We make workplace aids and sell them from a catalogue to fitting shops, building trades and small plants. Customers who work overhead ask for a wearable arm support: an exoskeleton that takes weight off both upper arms.

1. We expect to sell 200 a year, in one adjustable size. It is a mid-priced product: cost matters, but not more than comfort.
2. At its strongest setting it lifts each upper arm with a peak of 48 N at room temperature. The customer can turn it down to 30 N or less without new parts.
3. An arm that hangs straight down must rest there, and not be pushed.
4. It follows the upper arm from hanging to 150° raised. With the arm at chest height or above, it also follows from 20° across the chest to 80° out to the side. It must not hold back an arm that moves at 180° a second.
5. The elbow stays free: nothing may reach more than 300 mm from the shoulder joint along the upper arm.
6. It fits hips 850 to 1,000 mm round and upper arms 290 to 360 mm round. Our users' shoulder height above the hips varies by 100 mm. The trunk must be able to lean 10° any way over the hips.
7. It works an eight-hour shift with no charging, refilling or trailing line, indoors, in dust and sweat.
8. It weighs no more than 2.4 kg.
9. One person puts it on and takes it off. An arm taken out at rest must not set anything flying upward, and moving parts must not pinch.

We have a general machine shop and a sewing room. Moulders, foundries, sheet-metal shops, extruders, printing bureaus, platers and stockists of standard parts are all within reach.

# The design

## What 48 N under an arm does to the frame

I put the cuff 224 mm from the lift hinge, so the hinge must give 48 × 0.224 = 10.75 N m. At that peak the link stands 26° above square to the strut, and 48 × cos 26° = 43 N presses down. The hinge is 50 mm ahead of the strut, so the strut sees 10.75 + 43 × 0.050 = 12.9 N m forward. The cuff is 82 mm outboard of the strut, which adds 43 × 0.082 = 3.5 N m sideways. Together that is 13.4 N m, which I take to size the swivel. Lower down, the forward part of the load adds to it: for the strut I take 20 N m, at full height with the arm high.

## Layout

| Choice | Taken | Rejected | Why it loses |
|---|---|---|---|
| Source of lift | gas spring in each arm link | battery motor | 10.75 N m × 3.14 rad/s = 34 W per arm, plus holding torque, charging and a stop circuit |
| | | steel coil spring | over 41 mm of travel, a 20% change in force needs 205 mm of stretch; the link has 228 mm between hinge and anchor |
| Where the load lands | hip belt, through two struts | frame on the shoulders | 2 × 43 N plus 27 N of weight on muscles that are already working |
| Cuff | slides, swings and yaws | fixed to the link | the hinge lies 77 mm behind the shoulder joint, so a fixed cuff would rub about 55 mm along the arm |
| Strength setting | movable crank pin | a choice of gas springs | needs new parts |

## A crank that goes quiet when the arm hangs

The gas spring pushes between an anchor pin 228 mm along the link and a crank pin in the yoke. It is rated 400 N and gives about 1.12 times that when partly pressed in: 448 N × 24 mm = 10.75 N m. With the crank at 12 mm it gives half.

Dead centre is at a link angle of 32°, and a hanging arm holds the link at 31°. The lever is then under 0.5 mm, so at full assist about 0.2 N m is left. From dead centre to full lift the pins move from 204 to 245 mm apart, 41 mm of a 60 mm stroke.

At 180° a second the rod needs at most 24 × 3.14 = 75 mm/s. Damping to 100 mm/s allows that, and slows a link that gets away.

The crank pin sits in a bronze T-nut in the yoke's slot. The slot takes the side loads and leaves the M6 screw a straight push or pull. At 1 mm pitch the thread climbs about 3.4°, so it locks itself; an O-ring drags on the stem. Twelve turns of a 5 mm hexagon key cover the range. A 4 mm hardened pin stops the nut at full assist.

The hinge pin is 10 mm, in double shear. The cuff hangs 84 mm inboard and twists the link with 48 × 0.084 = 4.0 N m. Each bush sees at most 224 + 139 = 363 N on 10 × 3 mm of supported length, or 12 MPa.

## A link that must not twist

The link's back is a closed box, 32 × 7 mm, with a flange down each side of the gas spring. Counting the box alone, 4.0 N m twists it under 1° between hinge and cuff. The same walls slit open would twist over 20°. This calls for a hollow extrusion; 400 links a year use about 115 m. The link ends 275 mm from the hinge, just past the cuff's forward buffer.

## A cuff that stays put on the arm

The carriage of a miniature guide lets the cuff run from 140 to 280 mm from the hinge. It swings from -50° to +25° and yaws 50° each way. All three are free: the arm places them. The arm lies in a cloth sling under a shallow shell, so nothing rigid grips its sides.

## Swivel, strut and foot

**Swivel.** It turns freely, 30° inward and 90° outward. Its bushes are centred 17 mm apart, so each takes 13.4 / 0.017 = 790 N, or 7 MPa. The spigot sees 84 MPa where its 11.75 mm stem leaves the collar, which is why it is solid 7075.

**Telescope.** A 16 × 2 mm tube slides in a 22 × 1 mm tube. A sprung 6 mm pin locks it in nine holes at 15 mm pitch. At full height the guides' centres are still 57 mm apart, so each takes at most about 390 N. The outer tube sees 61 MPa; beside a height hole the inner one sees an estimated 120 MPa. Fatigue there and at the spigot's fillet is still to be worked out.

**Foot.** A 16 mm ball sits in a socket bolted through the belt to a stiffener. The assist tips the strut forward, so a padded 76 × 48 mm plate bears on the back. I estimate 101 N there at full assist, or 29 kPa.

## Materials and processes at 200 a year

Volumes are too low for moulds, so shapes come from bar, tube, powder and cloth.

| Pieces | Material | Process and what it asks |
|---|---|---|
| Outer and shoulder tubes | 6061-T6 | sawn from stock tube, cross-drilled |
| Inner tube | 7075-T6 | sawn, holes one side, keyway the other |
| Arm link | 6061-T6 | own extrusion; both pin bores in one set-up |
| Yoke | 7075-T6 | milled; bores through both cheeks together |
| Swivel head | 6061-T6 | milled |
| Spigot, cuff stud, yaw pin | 7075-T6 | turned, hard anodised |
| Ball stud, crank screw, height pin | stainless 303 | turned |
| Hinge and link pins | stainless 420 | turned, hardened, ground |
| Crank slider | phosphor bronze | milled |
| Sockets, guides, knobs | acetal | milled or turned |
| Strut blocks, guards, hangers, shells | PA12 | nylon powder printing; ribs and lugs cost no tooling |
| Buffers | TPU | cut from tube and strip |
| Belt stiffener | 6061-T6 | laser-cut, rolled |
| Sleeves, hoods, belt covers | nylon knit | heat-set over lasts, sewn |
| Belt, straps, pads | fabric, foam | cut flat, sewn or glued |

Bought: gas springs, MGN9C guides, parking plungers, polymer bushes, buckles, ladder locks, retaining rings, screws and pins. There are no cables or hoses, only an elastic cord from each strut block to the back strap.

## Assembly and service

1. Sew webbing, covers and anchors to the belt facing, then bolt the sockets through it.
2. Build each strut: foot, telescope, then the block closed round the height pin.
3. Build each arm. Pin the gas spring at its free length, with the link past its upper stop, then draw the link down and fit the stop pin and buffer. This needs no spring press.
4. Fit guards, cuff and sleeves. Seat the balls, set the arms on their spigots, close the hoods and thread the harness.

An arm lifts off its strut once its hood is unpicked and one retaining ring is off. The gas spring comes out the way it went in, but the sleeve is sewn shut too; zips for both aren't in the model yet.

## Check against the brief

The model that follows lacks the changes asked for in and under this table: they hold up its release, the cuff's catch and the weight first.

| Need | Verdict |
|---|---|
| 48 N peak; down to 30 N | not shown: with the cuff 224 mm from the hinge the sum gives just 48 N, with nothing left for friction or the gas spring's tolerance, so it needs a stronger spring; turning down is met, at 24 N; about 54 N with the arm high and out to the side, where the cuff slides nearer the hinge |
| Hanging arm rests | met upright for a wearer of middling build: about 0.2 N m left; missed in a 10° lean forward, where the link stands 7° past dead centre and about 1.6 N m lifts it, and in one backward, where it stands 8° short and about 1.9 N m pushes it back: the crank needs a rest zone that wide; other builds to be tested |
| Range of the arm | met on geometry from chest height up; missed below for an arm that comes straight down: past the ribs, it has to swing about 15° out, so the cuff must get slimmer or the hinge move |
| 180° a second | met: 75 of 100 mm/s |
| Elbow free, 300 mm | to be tested: no margin with the arm both high and wide, about 300 mm at 150° raised and 80° out; about 260 mm at 150° straight ahead; the link's tip and its pad must get shorter |
| Hips | met: 770 to 1,150 mm |
| Upper arms | met: 260 to 400 mm |
| Shoulder height | met: 120 mm of travel |
| Trunk lean, 10° | to be tested: the ball's 21° cone, less the strut's own 6.4°, leaves over 14°, but in a sideways lean struts of set length shift against the shoulders, and how far has to be worked out |
| Eight hours, no supply | met: the lowering arm loads the springs; wear in dust and sweat to be tested |
| 2.4 kg | missed: estimated 2.76 kg |
| On and off alone; pinching | to be tested; guards, sleeves, hoods and gussets cover hinge and swivel, but the cuff's carriage runs in an open 191 × 23 mm window of the sleeve and its hanger swings bare: both need covers |
| Nothing flies up at rest | met when parked: a plunger holds the link at dead centre; missed if the wearer forgets, as a few degrees forward of rest the spring throws the link up |
| Mid-priced | not costed |

Mass is the main shortfall; the arm links with their springs and sleeves are a third of it. The 0.36 kg too much, and whatever the cuff's catch adds, has to come out of links, yokes, strut blocks and harness; whether they can spare that much and still bear their loads is not yet shown.

Dead centre has a price: behind plumb the spring pushes the arm further back, by an estimated 4.3 N m with the crank at 20 mm, and by more at full assist. That stays open: the crank's rest zone has to reach back there too. An arm that slips out while raised lets the link run to its upper buffer with an estimated 0.8 J. Damping, buffer and a foam tip soften that, but it needs trials. Parking depends on the wearer turning the plunger's knob. So the cuff must close with a catch that opens only when the link is parked, and the plunger must come out only when that catch is shut; a separate emergency pull must still free the arm at any angle. How the lock reaches a sliding cuff has to be worked out, and it adds weight.

design.py (build123d, millimetres) builds the pieces and their assembly, and ends with product, the parts list, where each made piece names the folder of its shop programs. Its other words: bodies: what moves as one, the first standing still; joins: how the copies of a body hold; joints: a tree, each at 0 in the pose drawn; stops: copies that meet at the end of a range; loops: pins that close a linkage; couples: gears, screws, belts and cables; springs: their two ends; cables: drawn only; order: each copy with the way it comes from, and how far; show: about six seconds of the product at work; stands: false if it is held, hung or bolted down; mounted: what a wall, door or bench holds; along: threaded on before the wire is fixed; slings: cloth or cord fast to two bodies; bends: pressed aside as the other moves; carries: the load of its use; yearly: how many are made in a year; spec: the ratings, loads, sizes and flows of such a product; tools: tool points with their payload; tolerances: datums, sizes and fits that matter, by piece. Part 1 of 4:

FILE: design.py
"""Passive arm-support exoskeleton: a hip belt, two telescoping struts and two arm links that gas springs lift."""

import functools
import math
from bisect import bisect
from collections import namedtuple
from itertools import accumulate, pairwise

from build123d import *


RIGHT, LEFT = SIDES = (-1, 1)  # the sign of y; the wearer faces +x
PLAY, EDGE = 0.05, 0.5

BALL_HEIGHT, STRUT_LENGTH = 97, 415
HINGE_AHEAD = 50
HINGE_OUT = 166  # the link clears the shoulder, and a lowered cuff the block
STRUT_LEAN, STRUT_TILT = 4, 5  # back, and inward
SWIVEL = {RIGHT: 0, LEFT: 15}  # inward
SWIVEL_IN, SWIVEL_OUT = 30, 90
RIB_CLEARANCE = 15  # an arm swings out so far on its way down past the ribs
LIFT, LIFT_LOW, LIFT_HIGH = 116, 5, 165  # the link, from the strut; the arm goes from 33 behind plumb to 165, and further as the shoulder rises
DEAD_CENTRE = 32  # a hanging arm holds the link at 31: let go there, it stays or drops back onto its lower stop, and does not rise. It is parked at dead centre, where the pin is unloaded
UPPER_ARM = 160  # from the wearer's shoulder to the middle of the cuff
CRANK, CRANK_MIN, CRANK_MAX = 20, 12, 24  # peak lift as set: 8.9 N m at the hinge, 6.4 at the shoulder; from 5.3 to 10.7 and from 3.8 to 7.6

# Ball foot
BALL_D, BALL_PLAY, BALL_SWING, NECK_D = 16, 0.15, 21, 7
STUD_COLLAR_D, STUD_FLATS, STUD_NECK, STUD_SHOULDER, STUD_TOP, STUD_THREAD = 11, 9, 13, 17, 29, 8
SOCKET_BACK, SOCKET_R, SOCKET_EAR_R, SOCKET_HEIGHT, SOCKET_COVER = 19.5, 12, 5.5, 21, 8
COVER_SCREWS = [(-18, 0), (18, 0)]
SOCKET_SCREWS = [(-6.5, -13), (6.5, -13)]
COVER_TAP, SOCKET_TAP, SOCKET_KEEL, KEEL_WIDTH = 10, 15.5, 7, 24
PLUG_FLANGE, PLUG_LENGTH, PLUG_BORE, PLUG_TAP, PLUG_PIN, PLUG_POCKET_D, PLUG_POCKET = 2, 26, 6.8, 14, 20, 15, 10

# Telescope; heights from the ball's centre
OUTER_D, OUTER_WALL, INNER_D, INNER_WALL, TUBE_PLAY = 22, 1, 16, 2, 0.25
OUTER_BORE, INNER_BORE = OUTER_D - 2 * OUTER_WALL, INNER_D - 2 * INNER_WALL
OUTER_FOOT, OUTER_TOP, INNER_FOOT = STUD_SHOULDER + PLUG_FLANGE, 340, 165
LOCK_AT, LOCK_D, LOCK_HOLE, LOCK_PITCH, LOCK_HOLES = 320, 6, 6.2, 15, 9
HEIGHT_DOWN, HEIGHT_UP = LOCK_PITCH, (LOCK_HOLES - 2) * LOCK_PITCH
GUIDE_LENGTH, GUIDE_FLANGE, SHOE_LENGTH, SHOE_STEM, SHOE_PIN, SHOE_BORE = 36, 2, 10, 14, 7, 7
PEG_TIP_D, KEYWAY, KEYWAY_DEPTH, COLLAR_D, COLLAR = 3, 3.6, 1.2, 10, 2
LOCK_TIP, LOCK_PULL, LOCK_SPRING, LOCK_BOSS = 6.5, 4.5, 14, 30
SPRING_D, SPRING_WIRE = 8, 0.7
ROLL_PIN, KNOB_PIN = 4, 2
STEM_D, KNOB_D, KNOB_HUB_D, KNOB_HUB, KNOB_LENGTH, KNOB_GAP = 5, 20, 12, 6, 14, 0.3

# Strut block: rows of (height, back, height, front, half thickness, fullness behind, fullness ahead, crown)
BLOCK = [(246, -27, 246, 28, 20, 3.5, 3.5, 0.5), (296, -32, 296, 23, 22, 3.5, 3.5, 0.5), (346, -37, 346, 18, 20, 3.5, 3.5, 0.5)]
BLOCK_WALL, BLOCK_NOSE, BLOCK_NOSE_D, BLOCK_SEAT, BLOCK_SLIT = 1.5, 232, 30, 4, 0.6
BLOCK_SCREWS = [(18.5, 260), (-21, 275), (17, 288), (-24, 330)]  # from the inboard side
LUG, LUG_SLOT, LUG_BAR, LUG_RIM = 3, 4, 8, 4  # the slotted lugs that straps are looped through
BACK_PLATE, BACK_PLATE_THICK, BACK_PLATE_R, BACK_RIB, BACK_RIBS = (76, 48), 2, 12, 2.5, (-22, 22)  # its ribs run on through the wall to the tube's seat
BLOCK_RIB, BLOCK_RIBS, LUG_RIB = 1.5, (253, BLOCK_SCREWS[1][1], 301), 6  # cross ribs behind the back strap's lug, and the thickness of its rims
CORD_D, CORD_AT = 4, (-27, 7)

# Swivel
SWIVEL_D, SWIVEL_SEAT, SWIVEL_BUSH, BUSH_FLANGE = 12, 14, 10, 1
HEAD_SIZE, HEAD_R, HEAD_RIM, HEAD_HUB_R, HEAD_WIDTH, HEAD_REACH, HEAD_BOLT = 26, 16, 6, 10.5, 24, 37, 26
SPIGOT_COLLAR, SPIGOT_STEM, SPIGOT_PIN, SPIGOT_TOP, SPIGOT_FILLET, FILLET_RELIEF = 5, 28, 19, 32, 1.2, 0.8
SPIGOT_GROOVE = HEAD_SIZE + 2 * BUSH_FLANGE + 0.3
SPIGOT_AT = STRUT_LENGTH - HEAD_SIZE / 2 - BUSH_FLANGE
INNER_TOP = SPIGOT_AT - SPIGOT_COLLAR
DOWEL_D, DOWEL_LENGTH, DOWEL_R, DOWEL_GROOVE, DOWEL_DEPTH = 4, 10, 12.5, 4.4, 4.5
DOWEL_ANGLE = 90 - (SWIVEL_OUT - SWIVEL_IN) / 2
BAR_D, BAR_WALL, BAR_SEAT, BAR_START, BOLT_HOLE = 20, 1, 20.2, 11, 5.3

# Yoke and crank, with -z toward dead centre
HINGE_D, HINGE_PLAY, HINGE_SEAT, HINGE_BUSH, HINGE_PIN_LENGTH, PIN_D, PIN_LENGTH = 10, 0.03, 12, 5, 40, 6, 37
YOKE_WIDTH, YOKE_GAP, YOKE_HUB_R, YOKE_BACK, YOKE_HEEL, YOKE_FOOT, YOKE_THROAT, YOKE_BRIDGE, YOKE_TOP = 23.6, 12.4, 10.5, -25, -27, -35, -7, 15, 26
HINGE_PIN_BORE, YOKE_HOLE, YOKE_HOLE_AT = 6, 13, (-30, 13)  # for lightness
SCREW_X, SCREW_D, SCREW_PITCH, STEM_HOLE, THRUST_D, THRUST_SEAT, THRUST = -17, 6, 1, 6.3, 9.5, 9.8, 1
SHIM = 0.7  # a pack of 0.1 to 1.3, picked in steps of 0.1 as the head is fitted
END_PIN_D, END_PIN_SEAT, END_PIN_LENGTH, END_PIN_BELOW, END_NOTCH = 4, 3.98, 22, 3, 4.1  # across the T-slot, through both its walls: the slider's stop at full assist
ADJUSTER_D, ADJUSTER_LENGTH, ADJUSTER_PIN, ADJUSTER_KEY, ADJUSTER_SOCKET, INDEX_D, INDEX_DEPTH, INDEX_AT = 12, 28, 5, 5, 7, 1.2, 1, (0, 4.1)
WAY_WIDTH, WAY_DEPTH, WAY_PLAY = 17, 10, 0.08  # the T-slot that the slider runs in
SLIDER_WIDTH, SLIDER_HEAD, SLIDER_NOSE, SLIDER_TOP = 12, 16.6, 6, 18
EYE_R, EYE_WIDTH, EYE_SHANK, EYE_NECK, EYE_LENGTH, EYE_TAP, EYE_GAP = 6, 6, 11, 16, 33, 10, 6.3
CRANK_PIN_SEAT, EYE_BORE, EYE_SPACER_D, EYE_SPACER_BORE, EYE_PRESS, LEAD_IN = 5.98, 8, 13, 6.1, 0.09, 0.3
STOP_AT, BUFFER_D = (9, 19), 12
PLUNGER_AT, PLUNGER_THREAD, PLUNGER_PITCH, PLUNGER_D, PLUNGER_HOLE, PLUNGER_TRAVEL, PLUNGER_KNOB = (28, 0), 8, 0.75, 5, 5.5, 4, 14

# Gas spring: 200 long between its threads when out, and worked 4 to 45 in from there
GAS_AT_PEAK = 1.12  # its force with the arm level, as a share of the rated force; 1.22 with the arm down
GAS_SPEED = 0.1  # m/s at most as it extends; an arm at 180 degrees a second asks for half of that
# A raised link that gets away meets its upper stop, where the lever is shortest, at 390 degrees a second with 0.4 J as set, and at 570 with 0.8 J on the lightest setting
GAS_FORCE, GAS_D, GAS_ROD_D, GAS_TUBE, GAS_EYE, GAS_EYE_WIDTH, GAS_EYE_BORE, GAS_STUD = 400, 18, 8, 135, 16, 6, 10, 9

# Arm link, with x along the arm from the hinge
LINK_WIDTH, LINK_WALL, LINK_TOP, LINK_BOTTOM, LINK_WAIST, LINK_ROOT_R, LINK_WEB, LINK_LENGTH = 32, 3, 25, -11, 11, 11, 32, 275
LINK_BOX, LINK_ROOF, BOX_WALL = 7, 1.3, 2  # the closed back, which takes the 4 N m that the cuff twists it with
LINK_INSIDE, BOX_FLOOR = LINK_WIDTH - 2 * LINK_WALL, LINK_TOP - LINK_BOX
ANCHOR, ANCHOR_EAR, WEB_CORNER = 228, 8, 4.5
TIP_PAD, TIP_PAD_WIDTH, TIP_PAD_LENGTH = 10, 20, 45
GUARD_SCREWS = [(40, 14), (41, 1), (77, 15)]
GUARD = [(-24, -24, -24, 28, 22, 5, 6, 0.5), (4, -24, 4, 28, 22, 5, 6, 0.5), (36, -29, 36, 29, 22, 5, 5, 0.5), (84, -29, 84, 29, 22, 4, 5, 0.5)]
GUARD_WALL, GUARD_MOUTH, GUARD_SEAT = 1.4, 48, 2.5

# Cuff
CUFF_AT, CUFF_DROP, CUFF_WIDTH, CUFF_R = 224, 45, 76, 55.5
CUFF_IN, CUFF_FOAM = 84, 4
# The arm lies in a cloth sling. The shell only spreads the sling over the top of the arm, and is curved to the thickest one, 400 round
SHELL_R, SHELL_CREST, SHELL_WALL, SHELL_WIDTH, SHELL_ARC, SHELL_LUG, SHELL_RIB = 67.5, 51, 4.5, 47, 20, 9.5, 2
# The cuff rolls along the link, swings on a stud and yaws on a pin, and so stays put on an arm that turns about the shoulder
# Arms from 30 inward to 90 outward ask for 158 to 263 from the hinge, and 144 to 277 if shoulder or cuff is 15 off; the slide gives 140 to 280
CUFF_BACK, CUFF_FORWARD, CUFF_SWING, CUFF_YAW = 84, 56, (-50, 25), 50
RAIL_Z, RAIL_LENGTH, RAIL_WIDTH, RAIL_HEIGHT, RAIL_PITCH, RAIL_HOLES, RAIL_SEAT = 16, 168, 9, 6.5, 20, 8, 3  # MGN9
CARRIAGE, CARRIAGE_WIDTH, CARRIAGE_TOP, CARRIAGE_UNDER, CARRIAGE_TAP = 29, 20, 10, 2, 3.4
CARRIAGE_SCREWS = [(x, y) for x in (-5, 5) for y in (-7.5, 7.5)]  # MGN9C
PLATE, PLATE_PAD, PIVOT_AHEAD, PIVOT_UP = 3.2, (18, 23), 30, 4  # the plate carries the stud ahead of the carriage, so that the rail ends inside the sleeve
PIVOT_D, PIVOT_PLAY, PIVOT_FLANGE_D, PIVOT_FLANGE, PIVOT_SHOULDER, PIVOT_BOSS, PIVOT_BOSS_D, PIVOT_BORE, PIVOT_THREAD, PIVOT_TAP, PIVOT_HOLE = 10, 0.3, 24, 2, 2.5, 16, 17, 4.2, 5, 11, 3.4
HANGER, HANGER_EYE_D, HANGER_UNDER, HANGER_WINDOW, HANGER_NOSE_R, HANGER_TAPER = 4, 26, 6, 17, 9, 7
SWING_PIN, SWING_PIN_LENGTH, SWING_R, SWING_GROOVE, SWING_DEPTH = 3, 8, 9, 3.4, 2.8
YAW_D, YAW_HEAD_D, YAW_HEAD, YAW_WASHER, YAW_PEG_D, YAW_PEG_R = 8, 13, 1.5, (16, 8.4, 1.6), 7, 17
BUMPER_LENGTH, BUMPER_WIDTH, BUMPER, END_THREAD = 10, 18, 4, 4  # the rail's end keeps it from turning
CARRIAGE_X, PIVOT_Z, END_Z = CUFF_AT - PIVOT_AHEAD, CUFF_DROP + RAIL_Z + PIVOT_UP, RAIL_Z - 1
RAIL_AT = CARRIAGE_X + (CUFF_FORWARD - CUFF_BACK) / 2

# Standard parts: (head diameter, head height, key), and (outside diameter, thickness) by the groove's diameter
BUTTON_HEAD = {3: (5.7, 1.65, 2), 4: (7.6, 2.2, 2.5), 5: (9.5, 2.75, 3)}
CAP_HEAD = {3: (5.5, 3, 2.5), 5: (8.5, 5, 4)}
E_CLIP = {5: (11, 0.7), 8: (16, 1), 9: (18.5, 1.1)}
DRAG_RING, DRAG_SEAT_D, DRAG_SEAT = (6, 1.5), 8.4, 2  # O-ring: bore and cord, squeezed 18% between the screw's stem and its seat in the yoke
PIN_CLIP, HINGE_CLIP, SWIVEL_CLIP = 5, 8, 9
PIN_GROOVE, HINGE_GROOVE, PIVOT_GROOVE = LINK_WIDTH / 2 + 0.2, LINK_WIDTH / 2 + BUSH_FLANGE + 0.2, PIVOT_SHOULDER + PIVOT_BOSS + 0.4
RAIL_SCREWS = [RAIL_AT + (k - (RAIL_HOLES - 1) / 2) * RAIL_PITCH for k in range(RAIL_HOLES)]
END_SCREWS = [CARRIAGE_X - CUFF_BACK - (CARRIAGE + BUMPER_LENGTH) / 2, CARRIAGE_X + CUFF_FORWARD + (CARRIAGE + BUMPER_LENGTH) / 2]  # each holds a buffer that ends the cuff's travel

# Cloth
CLOTH, WEBBING, TAPE, FOAM, STIFFENER, PANEL = 1, 1.5, 0.5, 8, 1.5, 3
# Sleeve, level from the hinge: (ahead, underside, top, tape, fullness below, fullness above)
ELBOW = -10  # where hood and sleeve meet, over their tucked gusset
SLEEVE = [(ELBOW, -41, 41.5, -11, 4.5, 3.6), (14, -37, 44, -6, 4, 4), (36, -20, 55, 5, 4.4, 3.2), (58, -8, 68, 16, 3.8, 4), (80, 1, 80, 28, 4.2, 2.9), (102, 14, 93, 42, 3, 3.8),
          (120, 23, 102, 55, 3.8, 3.4), (134, 31, 105, 67, 3, 2.8), (152, 40, 120, 81, 3.8, 3.6), (176, 51, 132, 97, 2.9, 3), (204, 66, 143, 111, 3.8, 3.6), (226, 80, 148, 120, 3.6, 3.6), (256, 95, 150, 128, 3.6, 3.4)]
SLEEVE_HALF, SLEEVE_TIP = 26.5, 14
SLEEVE_INSIDE = [(0, SLEEVE_HALF - 2), (80, SLEEVE_HALF - 2), (112, 21.5), (258, 21.5)]
# Hood, from the strut's axis: (out and ahead of its back seam, out and ahead of its front seam, height, depth)
HOOD = [(-30, -27, -30, 26, 38, 42), (5, -28, 5, 26, 40, 44), (60, -31, 55, 24, 37, 46), (122, -36, 108, 22, 37, 48), (HINGE_OUT, -38, 128, 22, 38, 49), (187, -32, 135, 23, 38, 49),
        (HINGE_OUT + SLEEVE_HALF, -14, 139, 26, 36, 48), (HINGE_OUT + SLEEVE_HALF, 16, 141, 32, 38, 45), (HINGE_OUT + SLEEVE_HALF, HINGE_AHEAD + ELBOW, HINGE_OUT - SLEEVE_INSIDE[0][1], HINGE_AHEAD + ELBOW, SLEEVE[0][2], -SLEEVE[0][1])]
HOOD_NECK, HOOD_NECK_D, HOOD_PAD_AT = 52, 36, 76
HOOD_PORT, HOOD_PORT_D, HOOD_PORT_AHEAD = 42, 20, 8  # the key socket of the assist setting lies flush in it
ARM_TAPE, HOOD_SEAM_BEHIND, HOOD_SEAM_WIDTH = 10, 12, 4
BELT_BOTTOM, BELT_TOP, BELT_SEAM = 0, 123, 38
BELT_TAPES = [(48, 56), (26, 41)]
BELT_WEBBING, CHEST_WEBBING, SHOULDER_WEBBING, NARROW_WEBBING, BACK_WEBBING, CUFF_WEBBING = 38, 25, 20, 15, 50, 38
BELT_FRONT, BELT_STRAP_Z, CHEST_FRONT, CHEST_STRAP_Z = 182, 77, 152, 285
LOOP_R, BUCKLE_BAR, SIDE_SLOPE = 3.1, 3, -27
BAR_R, JOGGLE, PLY_GAP = LOOP_R - WEBBING, 35, 0.2  # inside a loop; the kink that brings its plies together
LOCK_ANCHOR, LOCK_LIP = 8.5, (6, 9.5)  # a ladder lock, from the bar that its strap is pulled round


def polar(r, angle):
    return r * math.cos(math.radians(angle)), r * math.sin(math.radians(angle))


def turned(point, angle):
    return polar(math.hypot(*point), math.degrees(math.atan2(point[1], point[0])) + angle)


def between(rows, x):
    """The row at x, on curves that pass through the given rows and never overshoot them; straight on past the ends."""
    k = min(max(bisect([r[0] for r in rows], x) - 1, 0), len(rows) - 2)
    h = rows[k + 1][0] - rows[k][0]
    t, out = min(max((x - rows[k][0]) / h, 0), 1), []
    for i in range(1, len(rows[0])):
        rates = [(rows[j + 1][i] - rows[j][i]) / (rows[j + 1][0] - rows[j][0]) for j in (max(k - 1, 0), k, min(k + 1, len(rows) - 2))]
        p, q = (2 * a * b / (a + b) if a * b > 0 else 0 for a, b in zip(rates, rates[1:]))
        curve = (1 + 2 * t) * (1 - t) ** 2 * rows[k][i] + t * (1 - t) ** 2 * h * p + t * t * (3 - 2 * t) * rows[k + 1][i] + t * t * (t - 1) * h * q
        out.append(curve + rates[1] * (x - rows[k][0] - t * h))
    return out


# Sculpted halves: arches that stand on a parting plane


def arch(x0, y0, x1, y1, high, n0, n1, crown, sunk):
    """From one foot over to the other. n: 2 an ellipse, 5 nearly square; crown: where it is highest, as a share of the span."""
    feet, high = (Vector(x0, y0, -sunk), Vector(x1, y1, -sunk)), high + sunk
    middle, flanks = feet[0] + (feet[1] - feet[0]) * crown, []
    for foot, n in zip(feet, (n0, n1)):
        rays = [polar(1, angle) for angle in range(0, 91, 15)]
        flanks.append([middle + ((foot - middle) * c + Vector(0, 0, high * s)) / (abs(c) ** n + s**n) ** (1 / n) for c, s in rays])
    ways = [Vector(0, 0, way * high * math.pi / 12) for way in (1, -1)]
    return Wire([Edge.make_spline(flanks[0] + flanks[1][-2::-1], ways, parameters=list(range(13)), scale=False), Edge.make_line(feet[1], feet[0])])


def closing(row, depth, how):
    """Rows that close an end over depth: as a "dome", as a "barrel" that keeps its height, or "flat" with a round edge."""
    x0, y0, x1, y1, high, *rest = row
    out = []
    for f in (0.15, 0.3, 0.45, 0.6, 0.75, 0.87, 0.95, 1):
        back = depth * (1 - math.sqrt(1 - f * f))
        narrow = abs(depth) * (1 - f) if how == "flat" else (y1 - y0) / 2 * (1 - f)
        lower = {"dome": high * (1 - f), "barrel": high * (1 - f) ** 4, "flat": narrow}[how]
        out.append((x0 + back, y0 + narrow, x1 + back, y1 - narrow, high - lower, *rest))
    return out


def vault(rows, wall=0.0, start=None, end=None, past=0.0, step=7):
    """A smooth solid on z = 0 through rows of arches; with wall, the room inside it. start, end: (depth, how) closes that end; an open end runs on by past."""
    inner = []
    for k, (x0, y0, x1, y1, high, *rest) in enumerate(rows):
        a, b = rows[max(k - 1, 0)], rows[min(k + 1, len(rows) - 1)]
        span = Vector(x1 - x0, y1 - y0).normalized()
        rails = [Vector(b[i] - a[i], b[i + 1] - a[i + 1]) for i in (0, 2)]
        p, q = (span * (wall / rail.normalized().cross(span).length) for rail in rails)
        inner.append((x0 + p.X, y0 + p.Y, x1 - q.X, y1 - q.Y, high - wall, *rest))
    for way, how in ((1, start), (-1, end)):
        if how:
            (x0, y0, x1, *rest), *others = inner[::way]
            inner = (closing((x0 + way * wall, y0, x1 + way * wall, *rest), way * (how[0] - wall), how[1]) + others)[::way]
    run = [0, *accumulate(max(math.dist(a[:2], b[:2]), math.dist(a[2:4], b[2:4])) for a, b in zip(inner, inner[1:]))]
    table = [(s, *row) for s, row in zip(run, inner)]
    first, last = 0 if start else -past, run[-1] + (0 if end else past)
    count = round((last - first) / step)
    return Solid.make_loft([arch(*between(table, first + (last - first) * k / count), sunk=0.5 * bool(wall)) for k in range(count + 1)])


# Straps and panels: flat cloth, rolled along straight lines

Fold = namedtuple("Fold", "start end skew angle radius")
Cloth = namedtuple("Cloth", "route rows thickness lift holes", defaults=(0.0, ()))  # rows: (u, v from, v to); holes: (u, v, d)


class Route:
    """The way that a straight strip lies. On it, u runs along, v across and w out of its face."""

    def __init__(self, plane):
        self.flats, self.folds = [plane], []

    def turn(self, start, angle, radius, skew=0.0):
        """Rolls it from u = start, toward its face if the angle is positive."""
        angle, skew = math.radians(angle), math.radians(skew)
        fold = Fold(start, start + radius * abs(angle) / math.cos(skew), skew, angle, math.copysign(radius, angle))
        leaving = self.on_fold(self.flats[-1], fold, fold.end, 0, 0)
        self.folds.append(fold)
        self.flats.append(Plane(leaving.origin - leaving.x_dir * fold.end, leaving.x_dir, leaving.z_dir))
        return self

    def onto(self, point, face, radius):
        """Rolls it onto the plane through a point."""
        flat, face = self.flats[-1], Vector(face).normalized()
        skew = math.atan(-face.dot(flat.y_dir) / face.dot(flat.x_dir))
        angle = math.atan2(-face.dot(flat.x_dir) / math.cos(skew), face.dot(flat.z_dir))
        meets = (Vector(point) - flat.origin).dot(face) / flat.x_dir.dot(face)
        return self.turn(meets - radius * math.tan(abs(angle) / 2) / math.cos(skew), math.degrees(angle), radius, math.degrees(skew))

    def backward(self, u):
        """The same way, walked from u toward its start."""
        here = self.plane(u)
        route = Route(Plane(here.origin, -here.x_dir, here.z_dir))
        for fold in self.folds[::-1]:
            if fold.end <= u:
                route.turn(u - fold.end, math.degrees(fold.angle), abs(fold.radius), math.degrees(fold.skew))
        return route

    @staticmethod
    def past(fold, u, v):
        return max((u - fold.start) * math.cos(fold.skew) - v * math.sin(fold.skew), 0)

    def on_fold(self, flat, fold, u, v, w):
        past = self.past(fold, u, v)
        line = Axis((0, 0, 0), flat.x_dir * math.sin(fold.skew) + flat.y_dir * math.cos(fold.skew))
        along, face = (way.rotate(line, -math.degrees(past / fold.radius)) for way in (flat.x_dir, flat.z_dir))
        centre = flat.from_local_coords((u - past * math.cos(fold.skew), v + past * math.sin(fold.skew), fold.radius))
        return Plane(centre + face * (w - fold.radius), along, face)

    def plane(self, u, v=0.0, w=0.0):
        """The plane that touches the strip there, with x along it."""
        for flat, fold in zip(self.flats, self.folds):
            if self.past(fold, u, v) < fold.radius * fold.angle:
                return self.on_fold(flat, fold, u, v, w)
        flat = self.flats[-1]
        return Plane(flat.from_local_coords((u, v, w)), flat.x_dir, flat.z_dir)

    def reach(self, point, flat=-1):
        """The u at which one of its flat lengths passes a point."""
        return self.flats[flat].to_local_coords(Vector(point)).X

    def middle(self, flat):
        return (self.folds[flat - 1].end + self.folds[flat].start) / 2


def round_wearer(corners, z=0):
    """An upright strip that runs anticlockwise past corners (x, y, radius), face outward."""
    spots = [Vector(*corner[:2], z) for corner in corners]
    faces = [(b - a).cross(Vector(0, 0, 1)) for a, b in zip(spots, spots[1:])]
    route = Route(Plane(spots[0], spots[1] - spots[0], faces[0]))
    for spot, face, corner in zip(spots[1:], faces[1:], corners[1:]):
        route.onto(spot, face, corner[2])
    return route


def both_hips(corners):
    return [(x, -y, *radius) for x, y, *radius in corners[::-1] if y] + corners


def strip(route, first, last, width, thickness=WEBBING, lift=0.0, v=0.0, holes=()):
    return Cloth(route, [(u, v - width / 2, v + width / 2) for u in (first, last)], thickness, lift, holes)


def looped(route, first, bar, back, width, way=1, shut=None, thickness=WEBBING, gap=PLY_GAP):
    """A strap that runs to a bar, turns round it (toward its face, or away if way is -1) and comes back along itself.
    With shut, the two plies close to gap that far from the bar, to be sewn or to pass a slider."""
    strap, before = Route(route.flats[0]), [(flat, fold) for flat, fold in zip(route.flats, route.folds) if fold.end <= bar]
    for _, fold in before:
        strap.turn(fold.start, math.degrees(fold.angle), abs(fold.radius), math.degrees(fold.skew))
    last = strap.turn(bar, 180 * way, BAR_R + thickness * (way > 0)).folds[-1].end + back
    if shut:
        cos, sin = polar(1, JOGGLE)
        strap.turn(strap.folds[-1].end + shut, way * JOGGLE, LOOP_R)
        strap.turn(strap.folds[-1].end + (2 * BAR_R - gap - 2 * LOOP_R * (1 - cos)) / sin, -way * JOGGLE, LOOP_R)
    apart = route.plane(bar).to_local_coords(strap.flats[-1].origin).Z
    for flat, fold in before[::-1]:
        if fold.end > bar - back:
            strap.onto(flat.offset(apart).origin, -flat.z_dir, abs(fold.radius - apart))
    return strip(strap, first, last, width, thickness)


def home(cloth):
    """A cloth's own origin: the middle of its first edge."""
    u, v0, v1 = cloth.rows[0]
    return cloth.route.plane(u, (v0 + v1) / 2, cloth.lift)


def selvedges(cloth):
    """Stations along a cloth, each with the (u, v) of both edges."""
    first, last, folds = cloth.rows[0][0], cloth.rows[-1][0], cloth.route.folds
    slants = [(first, 0), *((u, math.tan(f.skew)) for f in folds for u in (f.start, f.end) if first < u < last), (last, 0)]
    steps = [first]
    while (u := steps[-1]) < last:
        steps.append(u + min(8, *(1.5 + 0.3 * abs(u - row[0]) for row in cloth.rows), *(abs(f.radius) / 5 + 0.3 * max(f.start - u, u - f.end, 0) for f in folds)))
    stations = [first + (u - first) * (last - first) / (steps[-1] - first) for u in steps]
    return {u: [(u + v * between(slants, u)[0], v) for v in between(cloth.rows, u)] for u in stations}


def draped(cloth, side=RIGHT):
    """The solid of a cloth as it lies, about its own origin."""
    own, stations, rings, skin = home(cloth), selvedges(cloth), [], []
    for ends in stations.values():
        a, b = (cloth.route.plane(u, v, cloth.lift) for u, v in ends)
        rings.append([own.to_local_coords(p) for p in (a.origin, b.origin, b.offset(cloth.thickness).origin, a.offset(cloth.thickness).origin)])
    along = list(stations)
    creases = {bisect(along, u) for fold in cloth.route.folds for u in (fold.start - 2, fold.end + 2)}
    for a, b in pairwise([0, *sorted(k for k in creases if 3 < k < len(along) - 4), len(along) - 1]):
        rails = [Edge.make_spline(list(line), parameters=along[a:b + 1]) for line in zip(*rings[a:b + 1])]
        skin += [Face.make_surface_from_curves(rails[k - 1], rails[k]) for k in range(4)]
    skin += [Face(Wire.make_polygon(rings[k])) for k in (0, -1)]
    with BuildPart() as piece:
        add(Solid(Shell(skin)).fix())
        for u, v, d in cloth.holes:
            with Locations(own.location.inverse() * cloth.route.plane(u, v, cloth.lift).location):
                Cylinder(d / 2, 4 * cloth.thickness, mode=Mode.SUBTRACT)
    return handed(piece.part, side)


def handed(part, side, about=Plane.XZ):
    """A right-hand piece, or its mirror image for the left."""
    if side == RIGHT:
        return part
    with BuildPart() as piece:
        mirror(part, about)
    return piece.part


def sided(plane, side):
    """A place on the right of the wearer, or its counterpart on the left."""
    return Plane(*(Vector(v.X, -side * v.Y, v.Z) for v in (plane.origin, plane.x_dir, plane.z_dir))).location


def across(x, y, z, way):
    """A place whose z points along y, or against it."""
    return Pos(x, y, z) * Rot(-90 * way, 0, 0)


# The belt in plan: its facing, the pad's way past the stiffeners inside it, and the cover's face at its waist and at its upper edge
PAD_END = (128, -132)
PAD = round_wearer(both_hips([(-178, 0, 250), (-152, -128, 30), (-120, -160, 30), (-2, -184, 120), (58, -184, 90), PAD_END]))
INSIDE = round_wearer(both_hips([(-178, 0, 250), (-150.5, -127, 28), (-119, -158.5, 28), (-2, -184, 120), (58, -184, 90), PAD_END]))
WAIST = round_wearer(both_hips([(-183, 0, 400), (-156, -184, 75), (-25, -200, 200), (BELT_SEAM, -186)]))
RIM = round_wearer(both_hips([(-181, -189, 32), (-137, -189, 22), (-115, -163.6, 12), (-2, -186.8, 120), (BELT_SEAM, -185)]))
PAD_BACK, PAD_SOCKET, PAD_SEAM = PAD.reach(PAD_END) / 2, PAD.middle(6), PAD.reach((BELT_SEAM, 0), 8)
WAIST_LENGTH = WAIST.folds[2].start + WAIST.folds[2].end
FOOT = PAD.plane(PAD_SOCKET, BALL_HEIGHT, WEBBING + SOCKET_BACK)

# Frames of the links
SOCKET = {s: sided(FOOT, s) * Rot(90 * s, 0, 90 - 90 * s) for s in SIDES}
STRUT = {s: Pos(SOCKET[s].position) * Rot(0, -STRUT_LEAN, 0) * Rot(s * STRUT_TILT, 0, 0) for s in SIDES}
SHOULDER = {s: STRUT[s] * Pos(0, 0, STRUT_LENGTH) * Rot(0, 0, -s * SWIVEL[s]) for s in SIDES}
HINGE = {s: SHOULDER[s] * Pos(HINGE_AHEAD, s * HINGE_OUT, 0) for s in SIDES}
YOKE = {s: HINGE[s] * Rot(0, -DEAD_CENTRE, 0) for s in SIDES}
LINK = {s: HINGE[s] * Rot(0, 90 - LIFT, 0) for s in SIDES}
CUFF = {s: LINK[s] * Pos(CUFF_AT, -s * CUFF_IN, -CUFF_DROP) for s in SIDES}
CARRIAGE_AT = {s: LINK[s] * across(CARRIAGE_X, -s * (LINK_WIDTH / 2 + CARRIAGE_TOP), RAIL_Z, -s) for s in SIDES}
PIVOT_AT = {s: CARRIAGE_AT[s] * Pos(PIVOT_AHEAD, s * PIVOT_UP, PLATE) * Rot(0, 0, 90 - 90 * s) for s in SIDES}
CRANK_AT, BAR_AT = polar(CRANK, DEAD_CENTRE - LIFT), polar(HINGE_AHEAD, 180 - DEAD_CENTRE)
PARK_AT = turned(PLUNGER_AT, -90)
GAS_SLOPE = Rot(0, math.degrees(math.atan2(CRANK_AT[1], ANCHOR - CRANK_AT[0])), 0)

# Hip belt: 1150 round as drawn. Each front strap takes up 125, and the spine strap gathers 130 of the limp cloth between the two pads: 770 at the least
SPINE_GAP, SPINE_STRAP_Z, SPINE_SEAM = 140, 100, 42
SCREW_HOLE, SCREW_WELL, HIP_WEBBING_WIDTH = 4.5, 9.5, 50


def wing(route):
    seam, tip = route.reach((BELT_SEAM, 0), 8), route.reach(PAD_END)
    return [(seam, BELT_BOTTOM, BELT_TOP + 2), (seam + 20, 5, 123), (tip - 25, 27, 115), (tip - 6, 41, 107), (tip, 55, 97)]


def screw_holes(route, d):
    return [(route.middle(flat) + x, BALL_HEIGHT + z, d) for flat in (6, 3) for x, z in SOCKET_SCREWS]


def belt_layer(route, lift, d):
    return Cloth(route, [(route.reach(PAD_END) - u, *edges) for u, *edges in wing(route)[::-1]] + wing(route), TAPE, lift, screw_holes(route, d))


# The woven facing is the belt's shell, with a webbing sewn along it over each hip. The stiffener lies inside both, and the socket is bolted through them:
# its 1.2 N m and 32 N outward press the stiffener's top into the webbing with 46 N and its foot onto the hip pad, and load no seam or glue
BELT_FACING = belt_layer(PAD, -TAPE, SCREW_HOLE)
HIP_WEBBING = strip(PAD, PAD_SOCKET - 38, PAD.folds[7].start, HIP_WEBBING_WIDTH, v=BELT_TOP - HIP_WEBBING_WIDTH / 2, holes=screw_holes(PAD, SCREW_HOLE)[:2])
STIFFENER_HALF = [(12, 14, 97), (22, 15, 111), (32, 22, 106), (36, 38, 90)]  # its top dips under the rear anchor
BELT_STIFFENER = Cloth(PAD, [(PAD_SOCKET + s * u, *edges) for s in SIDES for u, *edges in STIFFENER_HALF[::s]], STIFFENER, -TAPE - STIFFENER,
                       screw_holes(PAD, SCREW_HOLE)[:2] + [(PAD_SOCKET, z, 18) for z in (32, 56)])
HIP_PAD = Cloth(INSIDE, [((INSIDE.reach(PAD_END) + SPINE_GAP) / 2, *wing(INSIDE)[0][1:]), *wing(INSIDE)], FOAM, -TAPE - FOAM, screw_holes(INSIDE, SCREW_WELL)[:2])
BELT_LINING = belt_layer(INSIDE, -2 * TAPE - FOAM, SCREW_WELL)  # the screws' heads lie sunk in its wells, and a key reaches them
BELT_WING = Cloth(PAD, wing(PAD), CLOTH)
SPINE_LOCK_AT = PAD_BACK + SPINE_GAP / 2
SPINE_STRAP = looped(PAD, SPINE_LOCK_AT - SPINE_GAP - SPINE_SEAM, SPINE_LOCK_AT, 50, BELT_WEBBING)
TAB = 28
BELT_TAB, LOOP_TAB = (looped(Route(Plane.XY), 0, TAB, TAB, width, shut=2) for width in (BELT_WEBBING, NARROW_WEBBING))  # sewn round a ladder lock's end bar
UPPER_TAPE, LOWER_TAPE = (Cloth(WAIST, [(1, *edges), (WAIST_LENGTH - 1, *edges)], TAPE) for edges in BELT_TAPES)


def buckle_half(width):
    return 0.5 * width + 14


def from_belt_buckle():
    """From the sewn loop round the buckle's bar, along the belly onto the belt's wing."""
    belly = Route(Plane((BELT_FRONT, -buckle_half(BELT_WEBBING), BELT_STRAP_Z), (0, -1, 0), (1, 0, 0)))
    wing = PAD.flats[-1].offset(CLOTH)
    reach = belly.onto(wing.origin, wing.z_dir, 50).folds[0].start
    loop = looped(belly.backward(reach), 0, reach, 30, BELT_WEBBING, shut=2)
    return loop.route.backward(loop.rows[1][0]).onto(wing.origin, wing.z_dir, 50)


TAIL_ROUTE = from_belt_buckle()
LADDER_AT, LADDER_SKEW = TAIL_ROUTE.reach((96, -156)), 3
TAIL_ROUTE.turn(LADDER_AT, 126, LOOP_R, -LADDER_SKEW).turn(LADDER_AT + 64, -30, 70, 42)
TAIL_END = LADDER_AT + 158
BELT_STRAP = strip(TAIL_ROUTE, 0, TAIL_END, BELT_WEBBING)
TAIL_HEM = strip(TAIL_ROUTE, TAIL_END - 14, TAIL_END, BELT_WEBBING, lift=-WEBBING)
SEAM_TAPE = Cloth(PAD, [(PAD_SEAM + u, 3, 95) for u in (0.5, 9)], TAPE, CLOTH)
STOW_ROUTE = Route(PAD.plane(PAD_SEAM + 2, BELT_TOP - 3, CLOTH)).turn(8, 50, 5).turn(18, -62, 12).turn(44, -52, 30)
STOW_FLAP = Cloth(STOW_ROUTE, [(0, -20, 6), (14, -23, 18), (30, -24, 24), (44, -14, 18), (62, -12, 17), (84, -10, 4)], WEBBING)
STOW_TAB = strip(Route(STOW_ROUTE.plane(37, -12, WEBBING)), -5, 5, 12, TAPE)
STOW_ZIP = strip(STOW_ROUTE, 43, 80, 4, CLOTH, WEBBING, -7)

# Harness: at each ladder lock one strap is sewn round the end bar, and the other is pulled round the middle bar and has a free tail
RIB = round_wearer([(-130, -139), (-42, -188, 24), (52, -186, 90), (126, -112, 110), (CHEST_FRONT, -56, 70), (CHEST_FRONT, 0)], CHEST_STRAP_Z)
CHEST_BAR = RIB.reach((CHEST_FRONT, -buckle_half(CHEST_WEBBING)))
RIB.turn(CHEST_BAR, 150, LOOP_R).turn(CHEST_BAR + 24, -110, 5, -45)
RIB_PANEL = Cloth(RIB, [(77, 13, 28), (90, -6, 37), (114, -37, 26), (140, -32, 17), (180, -22, 13), (215, -18, 11), (250, -18, 10)], PANEL, WEBBING)
RIB_TAIL = strip(Route(Plane(RIB.plane(240, -10, WEBBING + PANEL).location * Rot(0, 0, -65))), -4, 26, SHOULDER_WEBBING)
CHEST_STRAP = strip(RIB, 215, CHEST_BAR + 58, CHEST_WEBBING)
RIB_STUD, RIB_STUD_D = (88, 19), 13
POCKET_STUD, POCKET_STUD_D = RIM.plane(RIM.middle(6) + 3, 113), 8


def in_block(x, z, slope):
    """Where a strap lies between the right block's halves, face outboard."""
    return Plane(STRUT[RIGHT] * Plane((x, WEBBING, z), (math.cos(math.radians(slope)), 0, math.sin(math.radians(slope))), (0, -1, 0)).location)


def on_rib(u, v, slope):
    return Plane(RIB.plane(u, v).location * Rot(0, 0, slope))


SIDE_ROUTE = Route(Route(in_block(*BLOCK_SCREWS[0], SIDE_SLOPE)).onto(RIB.flats[0].origin, RIB.flats[0].z_dir, 8).flats[-1])
SIDE_BAR, SIDE_LOOP, SIDE_END = 18, 21, 118
SIDE_LOCK = SIDE_END - SIDE_BAR - SIDE_LOOP - LOCK_ANCHOR
SIDE_STRAP = looped(SIDE_ROUTE.backward(SIDE_END), 0, SIDE_LOCK, 58, CHEST_WEBBING)
SIDE_RING = Route(SIDE_ROUTE.plane(SIDE_BAR)).turn(SIDE_LOOP, 180, LOOP_R)  # round the lock's end bar and the block's lug, lapped and sewn
SIDE_RING.turn(SIDE_RING.folds[0].end + SIDE_LOOP, 180, LOOP_R + (WEBBING + PLY_GAP) / 2)
SIDE_TAB = strip(SIDE_RING, 0, SIDE_RING.folds[1].end + SIDE_LOOP - 3, CHEST_WEBBING)
# The back strap sets how far apart the struts stand, and with them the hinges: 120 less than drawn to 120 more
BACK_ROUTE = Route(Plane(Vector(*(c * k for c, k in zip((STRUT[RIGHT] * Pos(-40, 0, 275)).position, (1, 0, 1)))), (0, -1, 0), -Plane(STRUT[RIGHT]).x_dir))
BACK_BAR, BACK_SLIDER, BACK_FOLD, BACK_TAIL, BACK_KEEPERS = 118, 90, 76, 104, (62, 110)
BACK_KEEPER = strip(BACK_ROUTE, -3, 3, BACK_WEBBING, TAPE, WEBBING)


def back_strap():
    """Each end goes round a block's lug and back through a slider, and then hangs down."""
    route, bar = BACK_ROUTE.backward(BACK_BAR), 2 * BACK_BAR
    for s in SIDES:
        end = looped(route, 0, bar, 0, BACK_WEBBING, -1, LUG_BAR - BAR_R).route.turn(bar + BACK_FOLD, 180, LOOP_R, -45 * s).turn(bar + BACK_FOLD + 62, 18, 40)
        bar += BACK_FOLD + BACK_TAIL
        route = end.backward(bar)
    return strip(route, 0, bar, BACK_WEBBING)


BACK_STRAP = back_strap()
RISER_ROUTE = Route(on_rib(134, 6, 62)).turn(20, -18, 40, 45).turn(111, -38, 21, 45)
RISER_LOCK, RISER_END = 62, 184
RISER_STRAP = looped(RISER_ROUTE, -14, RISER_LOCK, 84, SHOULDER_WEBBING, -1)
FRONT_STRAP = looped(RISER_ROUTE.backward(RISER_END), 0, RISER_END - RISER_LOCK - LOCK_ANCHOR, 30, SHOULDER_WEBBING, -1, 2)
SHOULDER_ROUTE = Route(Plane(RISER_ROUTE.plane(173, 0, WEBBING).location * Rot(0, 0, 40)))
SHOULDER_ROUTE.turn(53, -13, 120, 45).turn(100, -68, 70, 31).turn(216, -28, 70, -41).turn(274, -81, 35, -7).turn(360, -3, 150, -11)
BACK_PLATE_AT, SHOULDER_LOCK = 481, 618  # it slides through the ribs of the block's back plate, and so draws the strut to the back
SHOULDER_STRAP = looped(SHOULDER_ROUTE, -8, SHOULDER_LOCK, 100, SHOULDER_WEBBING)
# Both lower anchors are bar-tacked through hip webbing and facing, over 25 or more: the rear one straddles their edge, and the diagonal one is sewn through the cover
ANCHOR_LEAN, ANCHOR_FOLD, ANCHOR_FOOT, ANCHOR_TAB = 34, 129, 98, 36
IN_BELT, ON_BELT = PAD.plane(PAD_SOCKET, ANCHOR_FOLD, -TAPE - WEBBING), PAD.flats[7].offset(WEBBING + CLOTH)
REAR_ROUTE = Route(Plane(SHOULDER_ROUTE.plane(SHOULDER_LOCK + LOCK_ANCHOR + 8, 0, -WEBBING).location * Rot(0, 0, 7))).turn(20, -19, 20, -20).turn(42, 20, 20, 32)
REAR_ROUTE.onto(IN_BELT.origin, IN_BELT.z_dir + Vector(0, 0, math.tan(math.radians(ANCHOR_LEAN))), 12).onto(IN_BELT.origin, IN_BELT.z_dir, 12)
DIAGONAL_ROUTE = Route(on_rib(122, -12, -114)).turn(28, -14, 30, 36).onto(ON_BELT.origin, ON_BELT.z_dir, 30)
REAR_LOCK, REAR_END, DIAGONAL_LOCK = 100, REAR_ROUTE.reach(PAD.plane(PAD_SOCKET, ANCHOR_FOOT).origin), 152
REAR_STRAP, DIAGONAL_STRAP = looped(REAR_ROUTE, 0, REAR_LOCK, 62, NARROW_WEBBING), looped(DIAGONAL_ROUTE, 0, DIAGONAL_LOCK, 95, NARROW_WEBBING)
REAR_REACH = REAR_END - REAR_LOCK - LOCK_ANCHOR
REAR_ANCHOR = looped(REAR_ROUTE.backward(REAR_END), 0, REAR_REACH, REAR_REACH + 1, NARROW_WEBBING, shut=1, gap=TAPE + WEBBING)
DIAGONAL_ANCHOR = looped(Route(Plane.XY), 0, ANCHOR_TAB, ANCHOR_TAB, NARROW_WEBBING, shut=2)

# Round the arm, from the outboard side downward
BAND_ARC, SLING_ARC, HOOK_ARC, SLING_LAP = (-12, 168), (-14, 194), (70, 130), 66
SLING_R = CUFF_R + CLOTH
RING = Route(Plane((0, 0, CUFF_R), (0, -1, 0), (0, 0, 1))).turn(0, -400, CUFF_R)


def round_arm(angle):
    return CUFF_R * math.radians(90 + angle)


def on_ring(first, last, width, thickness, lift, v=0.0):
    return strip(RING, round_arm(first), round_arm(last), width, thickness, lift, v)


CUFF_PAD = on_ring(*BAND_ARC, CUFF_WIDTH - 6, CUFF_FOAM, -CUFF_FOAM)
CUFF_BAND = on_ring(*BAND_ARC, CUFF_WIDTH, CLOTH, 0)
CUFF_TAPE = on_ring(2, SLING_LAP, 11, TAPE, 3 * CLOTH + PLY_GAP, 9)
CUFF_HOOK = on_ring(*HOOK_ARC, CUFF_WEBBING, CLOTH, 2 * CLOTH)  # it takes hold anywhere on the strap's loop face, and bears 12 N on 23 cm2
SHELL_TIP = Pos(0, 0, SHELL_CREST - SHELL_R) * Rot(SHELL_ARC, 0, 0) * Pos(0, 0, SHELL_R) * Rot(0, 0, -90)
CUFF_BAR = SHELL_TIP * Pos(SHELL_LUG, 0, LUG / 2)
SHELL_PAD = strip(Route(Plane(SHELL_TIP)).backward(0).turn(0, -90, SHELL_R), 0, SHELL_R * math.radians(2 * SHELL_ARC), SHELL_WIDTH, CUFF_FOAM, -CUFF_FOAM)


def cuff_strap():
    """Sewn round the shell's outboard bar, it passes under the arm and round the inboard bar, and comes back on itself.
    It is drawn in by 60 for an arm 260 round, and let out by 75 for one of 400."""

    def turned_back(route, bar, gap, arc):
        lead = bar - route.folds[-2].end
        back = looped(route, 0, bar, lead - 1, CUFF_WEBBING, 1, LUG_BAR - BAR_R, CLOTH, gap).route
        return back.turn(back.reach(route.plane(bar - lead).origin), arc, SLING_R + 2 * CLOTH + gap)

    outboard, inboard = (Plane(Rot(0, 0, angle) * CUFF_BAR).offset(-BAR_R - CLOTH) for angle in (0, 180))
    landing = RING.plane(round_arm(SLING_ARC[1]), 0, CLOTH)
    sling = Route(inboard).onto(landing.origin, landing.z_dir, 10)
    sling.turn(sling.reach(landing.origin), SLING_ARC[0] - SLING_ARC[1], SLING_R).onto(outboard.origin, outboard.z_dir, 10)
    sewn = turned_back(sling, sling.reach(outboard.origin), PLY_GAP, SLING_LAP - SLING_ARC[0])
    length = sewn.folds[-1].end
    route = turned_back(sewn.backward(length), length, CLOTH, SLING_ARC[1] - HOOK_ARC[0])
    return strip(route, 0, route.folds[-1].end, CUFF_WEBBING, CLOTH)


CUFF_STRAP = cuff_strap()
PULL_ROUTE = Route(Plane(RING.plane(round_arm(HOOK_ARC[0] + 6), 31, 4 * CLOTH).location * Rot(0, 0, 90))).turn(8, 66, 8)
PULL_TAB = strip(PULL_ROUTE, -28, 30, 11, CLOTH)
BAND_RIBS, RIB_GROOVE = (-33, -28, -23, 23, 28, 33), (1, 0.2)

# The hood's upright seam, where the arm's tape ends
HOOD_SIDE = Route(Plane((-HOOD_SEAM_BEHIND - HOOD_SEAM_WIDTH / 2, -HINGE_OUT - SLEEVE_HALF, 0), (0, 0, 1), (0, -1, 0))).turn(9, -17, 58).backward(27).turn(41, -17, 80)
HOOD_SEAM = strip(HOOD_SIDE, 0, 66, HOOD_SEAM_WIDTH, TAPE)

# The gusset between hood and sleeve: two plies of stretch knit, sewn together along their front edge and tucked into the sleeve
# Lowering the link parts hood and sleeve by 70 on top, where the tuck gives 44 and stretches by the rest; raising it, by 34 below, where the tuck gives 28
GUSSET_TOP, GUSSET_BOTTOM, GUSSET_HALF, GUSSET_R, GUSSET_SEAM = 40, -38, 23.5, (20, 15), 8
GUSSET_ROUTE = Route(Plane((ELBOW, 0, GUSSET_BOTTOM), (0, 1, 0), (0, 0, -1)))
for way_y, way_z, far, radius in ((1, 0, GUSSET_HALF, GUSSET_R[1]), (0, 1, GUSSET_TOP, GUSSET_R[0]), (-1, 0, GUSSET_HALF, GUSSET_R[0]), (0, -1, -GUSSET_BOTTOM, GUSSET_R[1])):
    GUSSET_ROUTE.onto((0, way_y * far, way_z * far), (0, way_y, way_z), radius)
GUSSET_TUCK = [(0.5 + share * (GUSSET_ROUTE.reach((0, 0)) - 1), depth) for share, depth in ((0, 14), (0.3, 6), (0.5, 22), (0.7, 6), (1, 14))]
SLEEVE_GUSSET = Cloth(GUSSET_ROUTE, [(u, 0, depth) for u, depth in GUSSET_TUCK], TAPE, -TAPE)
HOOD_GUSSET = Cloth(GUSSET_ROUTE, [(u, -GUSSET_SEAM, depth) for u, depth in GUSSET_TUCK], TAPE, -2 * TAPE)


# Sketch helpers


def outline(corners):
    """A face through corners (x, y) or (x, y, radius)."""
    face = Face(Wire.make_polygon([corner[:2] for corner in corners]))
    for x, y, *radius in corners:
        if radius:
            face = face.fillet_2d(radius[0], [face.vertices().sort_by_distance((x, y, 0))[0]])
    return face if face.normal_at().Z > 0 else -face

def stepped(start, *steps, edge=EDGE):
    """The (r, z) outline of a turned piece from steps of (diameter, up to z), with both ends chamfered."""
    ends = [start, *(z for _, z in steps)]
    points = [(d / 2, z) for (d, _), *pair in zip(steps, ends, ends[1:]) for z in pair]
    (r0, z0), (r1, z1) = points[0], points[-1]
    return [(r0 - edge, z0), (r0, z0 + edge), *points[1:-1], (r1, z1 - edge), (r1 - edge, z1)]


def revolved(profile, bore=0.0, grooves=()):
    """grooves: (diameter, from z, width)"""
    with BuildPart() as piece:
        with BuildSketch(Plane.XZ):
            Polygon((bore / 2, profile[0][1]), *profile, (bore / 2, profile[-1][1]), align=None)
            for d, z, width in grooves:
                with Locations((d / 2, z)):
                    Rectangle(d, width, align=Align.MIN, mode=Mode.SUBTRACT)
        revolve(axis=Axis.Z)
    return piece.part


def mouths(part, d):
    return [e for e in part.edges().filter_by(GeomType.CIRCLE) if abs(e.radius - d / 2) < 1e-3]


UP, DOWN = (Align.CENTER, Align.CENTER, Align.MIN), (Align.CENTER, Align.CENTER, Align.MAX)

# Belt


# Belt cover: (height, share of the hem's plan, share of the rim's); it lies on the pad at the hem, is full at the waist, and clears the strut at the rim
BELT_COVER = [(BELT_BOTTOM, 1, 0), (13, 0.48, 0), (26, 0, 0), (57, 0, 0), (75, 0, 0.75), (BALL_HEIGHT, 0, 1), (BELT_TOP, 0, 1)]
BELT_COVER_LEVELS = range(BELT_BOTTOM - 9, BELT_TOP + 10, 3)


@functools.cache
def belt_cover_line(z, past):
    """Points round the right hip at one height, from the spine to the front seam."""
    spans = [(PAD, PAD_BACK, PAD_SEAM, 1.2 * CLOTH), (WAIST, WAIST_LENGTH / 2, WAIST_LENGTH, 0), (RIM, RIM.middle(4), 2 * RIM.middle(4), 0)]
    plans = [[route.plane(a + (b - a) * k / 48, z, w).origin for k in range(-past, 49 + past)] for route, a, b, w in spans]
    low, high = between(BELT_COVER, z)
    low_rate, high_rate = (b - a for a, b in zip(between(BELT_COVER, z - 0.5), between(BELT_COVER, z + 0.5)))
    return [(waist + (hem - waist) * low + (rim - waist) * high, (hem - waist) * low_rate + (rim - waist) * high_rate) for hem, waist, rim in zip(*plans)]


def belt_cover_edge(z, inward, past=0):
    line, points = belt_cover_line(z, past + 1), []
    for (before, _), (point, flare), (after, _) in zip(line, line[1:], line[2:]):
        out = (after - before).cross(Vector(0, 0, 1)).normalized()
        points.append(point - out * (inward * math.hypot(1, flare.dot(out))))
    return Edge.make_spline(points, parameters=list(range(len(points))))


@functools.cache
def make_belt_cover(side):
    if side == LEFT:
        return handed(make_belt_cover(RIGHT), side)
    with BuildPart() as cover:
        sections = []
        for z in BELT_COVER_LEVELS:
            outer, inner = (belt_cover_edge(z, w) for w in (0, CLOTH))
            sections.append(Wire([outer, Edge.make_line(outer @ 1, inner @ 1), inner, Edge.make_line(inner @ 0, outer @ 0)]))
        add(Solid.make_loft(sections))
        split(bisect_by=Plane.XY.offset(BELT_BOTTOM))
        split(bisect_by=Plane.XY.offset(BELT_TOP), keep=Keep.BOTTOM)
    return cover.part


def socket_plan(back):
    with BuildSketch() as plan:
        reach = COVER_SCREWS[1][0] + SOCKET_EAR_R
        half = [(7, SOCKET_R, 12), (reach, 4, 5), (reach, -4, 5), (7, -back, 12) if back == SOCKET_R else (12, -back, 3)]
        add(outline(half + [(-x, y, r) for x, y, r in half[::-1]]))
    return plan.sketch


def keel_plan():
    """Below the ball, only the block that takes the screws and bears on the belt is left."""
    return outline([(x * KEEL_WIDTH / 2, y, 3) for x, y in ((1, 0), (-1, 0), (-1, -SOCKET_BACK - 4), (1, -SOCKET_BACK - 4))])


def make_ball_socket():
    with BuildPart() as socket:
        extrude(socket_plan(SOCKET_BACK), -SOCKET_HEIGHT)
        with BuildSketch(Plane.XY.offset(-SOCKET_HEIGHT)):
            Circle(2 * SOCKET_BACK)
            add(keel_plan(), mode=Mode.SUBTRACT)
        extrude(amount=SOCKET_KEEL, mode=Mode.SUBTRACT)
        Sphere((BALL_D + BALL_PLAY) / 2, rotation=(0, 0, 90), mode=Mode.SUBTRACT)
        with Locations(*COVER_SCREWS):
            Hole(2, COVER_TAP + 2)
        with Locations(*(across(x, -SOCKET_BACK, z, -1) for x, z in SOCKET_SCREWS)):
            Hole(2, SOCKET_TAP + 2)
    return socket.part


COVER_THROAT = polar((BALL_D + BALL_PLAY) / 2, 41)
COVER_MOUTH = SOCKET_COVER * math.tan(math.radians(BALL_SWING)) + NECK_D / 2 / math.cos(math.radians(BALL_SWING))


def make_socket_cover():
    with BuildPart() as cover:
        extrude(socket_plan(SOCKET_R), SOCKET_COVER)
        with BuildSketch(Plane.XZ):
            with BuildLine():
                seat = CenterArc((0, 0), (BALL_D + BALL_PLAY) / 2, 0, 41)
                Polyline(COVER_THROAT, (COVER_MOUTH, SOCKET_COVER), (0, SOCKET_COVER), (0, 0), seat @ 0)
            make_face()
        revolve(axis=Axis.Z, mode=Mode.SUBTRACT)
        with Locations(*COVER_SCREWS):
            Hole(2.25)
    return cover.part


# Strut

NECK_FILLET = 1
STUD = stepped(STUD_NECK, (STUD_COLLAR_D, STUD_SHOULDER), (STUD_THREAD, STUD_TOP), edge=0.8)[2:]
STUD_RELIEF = (6.4, STUD_SHOULDER, 2)
PLUG = stepped(0, (OUTER_D, PLUG_FLANGE), (OUTER_BORE - TUBE_PLAY, PLUG_LENGTH))
GUIDE = stepped(-GUIDE_LENGTH, (OUTER_BORE - TUBE_PLAY, 0), (OUTER_D - 1, GUIDE_FLANGE), edge=0.3)
SHOE = stepped(-SHOE_LENGTH, (OUTER_BORE - TUBE_PLAY, 0), (INNER_BORE - TUBE_PLAY, SHOE_STEM))
PEG = stepped((INNER_D - OUTER_D) / 2 - KEYWAY_DEPTH + 0.2, (PEG_TIP_D, -2.5), (LOCK_D, 0), (COLLAR_D, COLLAR), edge=0.2)
LOCK_KNOB = LOCK_BOSS + KNOB_GAP - OUTER_D / 2
HEIGHT_PIN = stepped(-LOCK_TIP, (LOCK_D, 0), (COLLAR_D, COLLAR), (STEM_D - PLAY, LOCK_KNOB + KNOB_LENGTH))
SPIGOT = stepped(-SPIGOT_COLLAR - SPIGOT_STEM, (INNER_BORE - TUBE_PLAY, -SPIGOT_COLLAR), (2 * HEAD_R, 0), (SWIVEL_D - PLAY, SPIGOT_TOP))
SPIGOT_GROOVES = [(SWIVEL_CLIP, SPIGOT_GROOVE, E_CLIP[SWIVEL_CLIP][1] + PLAY)]


def make_ball_stud():
    with BuildPart() as stud:
        with BuildSketch(Plane.XZ) as half:
            Circle(BALL_D / 2)
            Polygon((0, 0), (NECK_D / 2, 0), (NECK_D / 2, STUD_NECK), (STUD_COLLAR_D / 2, STUD_NECK), *STUD, (0, STUD_TOP), align=None)
            split(bisect_by=Plane.YZ)
            fillet([v for v in half.vertices() if abs(v.X - NECK_D / 2) < 1e-3], NECK_FILLET)
            with Locations((STUD_RELIEF[0] / 2, STUD_RELIEF[1])):
                Rectangle(STUD_THREAD, STUD_RELIEF[2], align=Align.MIN, mode=Mode.SUBTRACT)
        revolve(axis=Axis.Z)
        with Locations(*((0, way * (STUD_FLATS / 2 + 2), STUD_NECK - 1) for way in SIDES)):  # for a 9 mm spanner
            Box(STUD_COLLAR_D, 4, STUD_TOP, align=UP, mode=Mode.SUBTRACT)
    return stud.part


def cross_drilled(blank, *holes):
    """holes: (diameter, z), right through along y"""
    with BuildPart() as piece:
        add(blank)
        for d, z in holes:
            with Locations(across(0, 0, z, 1)):
                Hole(d / 2)
    return piece.part


def tube(d, bore, first, last):
    with BuildPart() as piece:
        with BuildSketch(Plane.XY.offset(first)):
            Circle(d / 2)
            Circle(bore / 2, mode=Mode.SUBTRACT)
        extrude(amount=last - first)
    return piece.part


def make_tube_plug():
    with BuildPart() as plug:
        add(cross_drilled(revolved(PLUG, PLUG_BORE), (ROLL_PIN, PLUG_PIN)))
        Hole(STUD_THREAD / 2, PLUG_TAP)
        with Locations((0, 0, PLUG_LENGTH)):
            Hole(PLUG_POCKET_D / 2, PLUG_POCKET)
    return plug.part


def make_outer_tube():
    return cross_drilled(tube(OUTER_D, OUTER_BORE, OUTER_FOOT, OUTER_TOP), (ROLL_PIN, STUD_SHOULDER + PLUG_PIN), (LOCK_HOLE, LOCK_AT))


HEIGHT_HOLES = [LOCK_AT + HEIGHT_DOWN - k * LOCK_PITCH for k in range(LOCK_HOLES)]
KEYWAY_ENDS = (HEIGHT_HOLES[-1] + 0.1, HEIGHT_HOLES[0] - 0.1)


def make_inner_tube():
    with BuildPart() as inner:
        add(cross_drilled(tube(INNER_D, INNER_BORE, INNER_FOOT, INNER_TOP), (ROLL_PIN, INNER_FOOT + SHOE_PIN), (ROLL_PIN, INNER_TOP - SPIGOT_PIN)))
        with BuildSketch(Plane.XZ):
            with Locations(*((0, z) for z in HEIGHT_HOLES)):
                Circle(LOCK_HOLE / 2)
        extrude(amount=-INNER_D, mode=Mode.SUBTRACT)
        with BuildSketch(Plane.XZ.offset(INNER_D / 2)):  # the stop peg's keyway keeps the holes in line with the pin, and leaves the tube closed; the pin takes the torque
            SlotCenterPoint((0, sum(KEYWAY_ENDS) / 2), (0, KEYWAY_ENDS[1]), KEYWAY)
        extrude(amount=-KEYWAY_DEPTH, mode=Mode.SUBTRACT)
        chamfer(max(mouths(inner, INNER_BORE), key=lambda e: e.center().Z), FILLET_RELIEF)
    return inner.part


def make_guide_bush():
    return cross_drilled(revolved(GUIDE, INNER_D + TUBE_PLAY), (LOCK_HOLE, LOCK_AT - OUTER_TOP))


def make_guide_shoe():
    return cross_drilled(revolved(SHOE, SHOE_BORE), (ROLL_PIN, SHOE_PIN))


def make_stop_peg():
    return revolved(PEG)


def make_height_pin():
    return cross_drilled(revolved(HEIGHT_PIN), (KNOB_PIN, LOCK_KNOB + KNOB_HUB / 2))


def make_height_spring():
    return tube(SPRING_D, SPRING_D - 2 * SPRING_WIRE, 0, LOCK_SPRING)
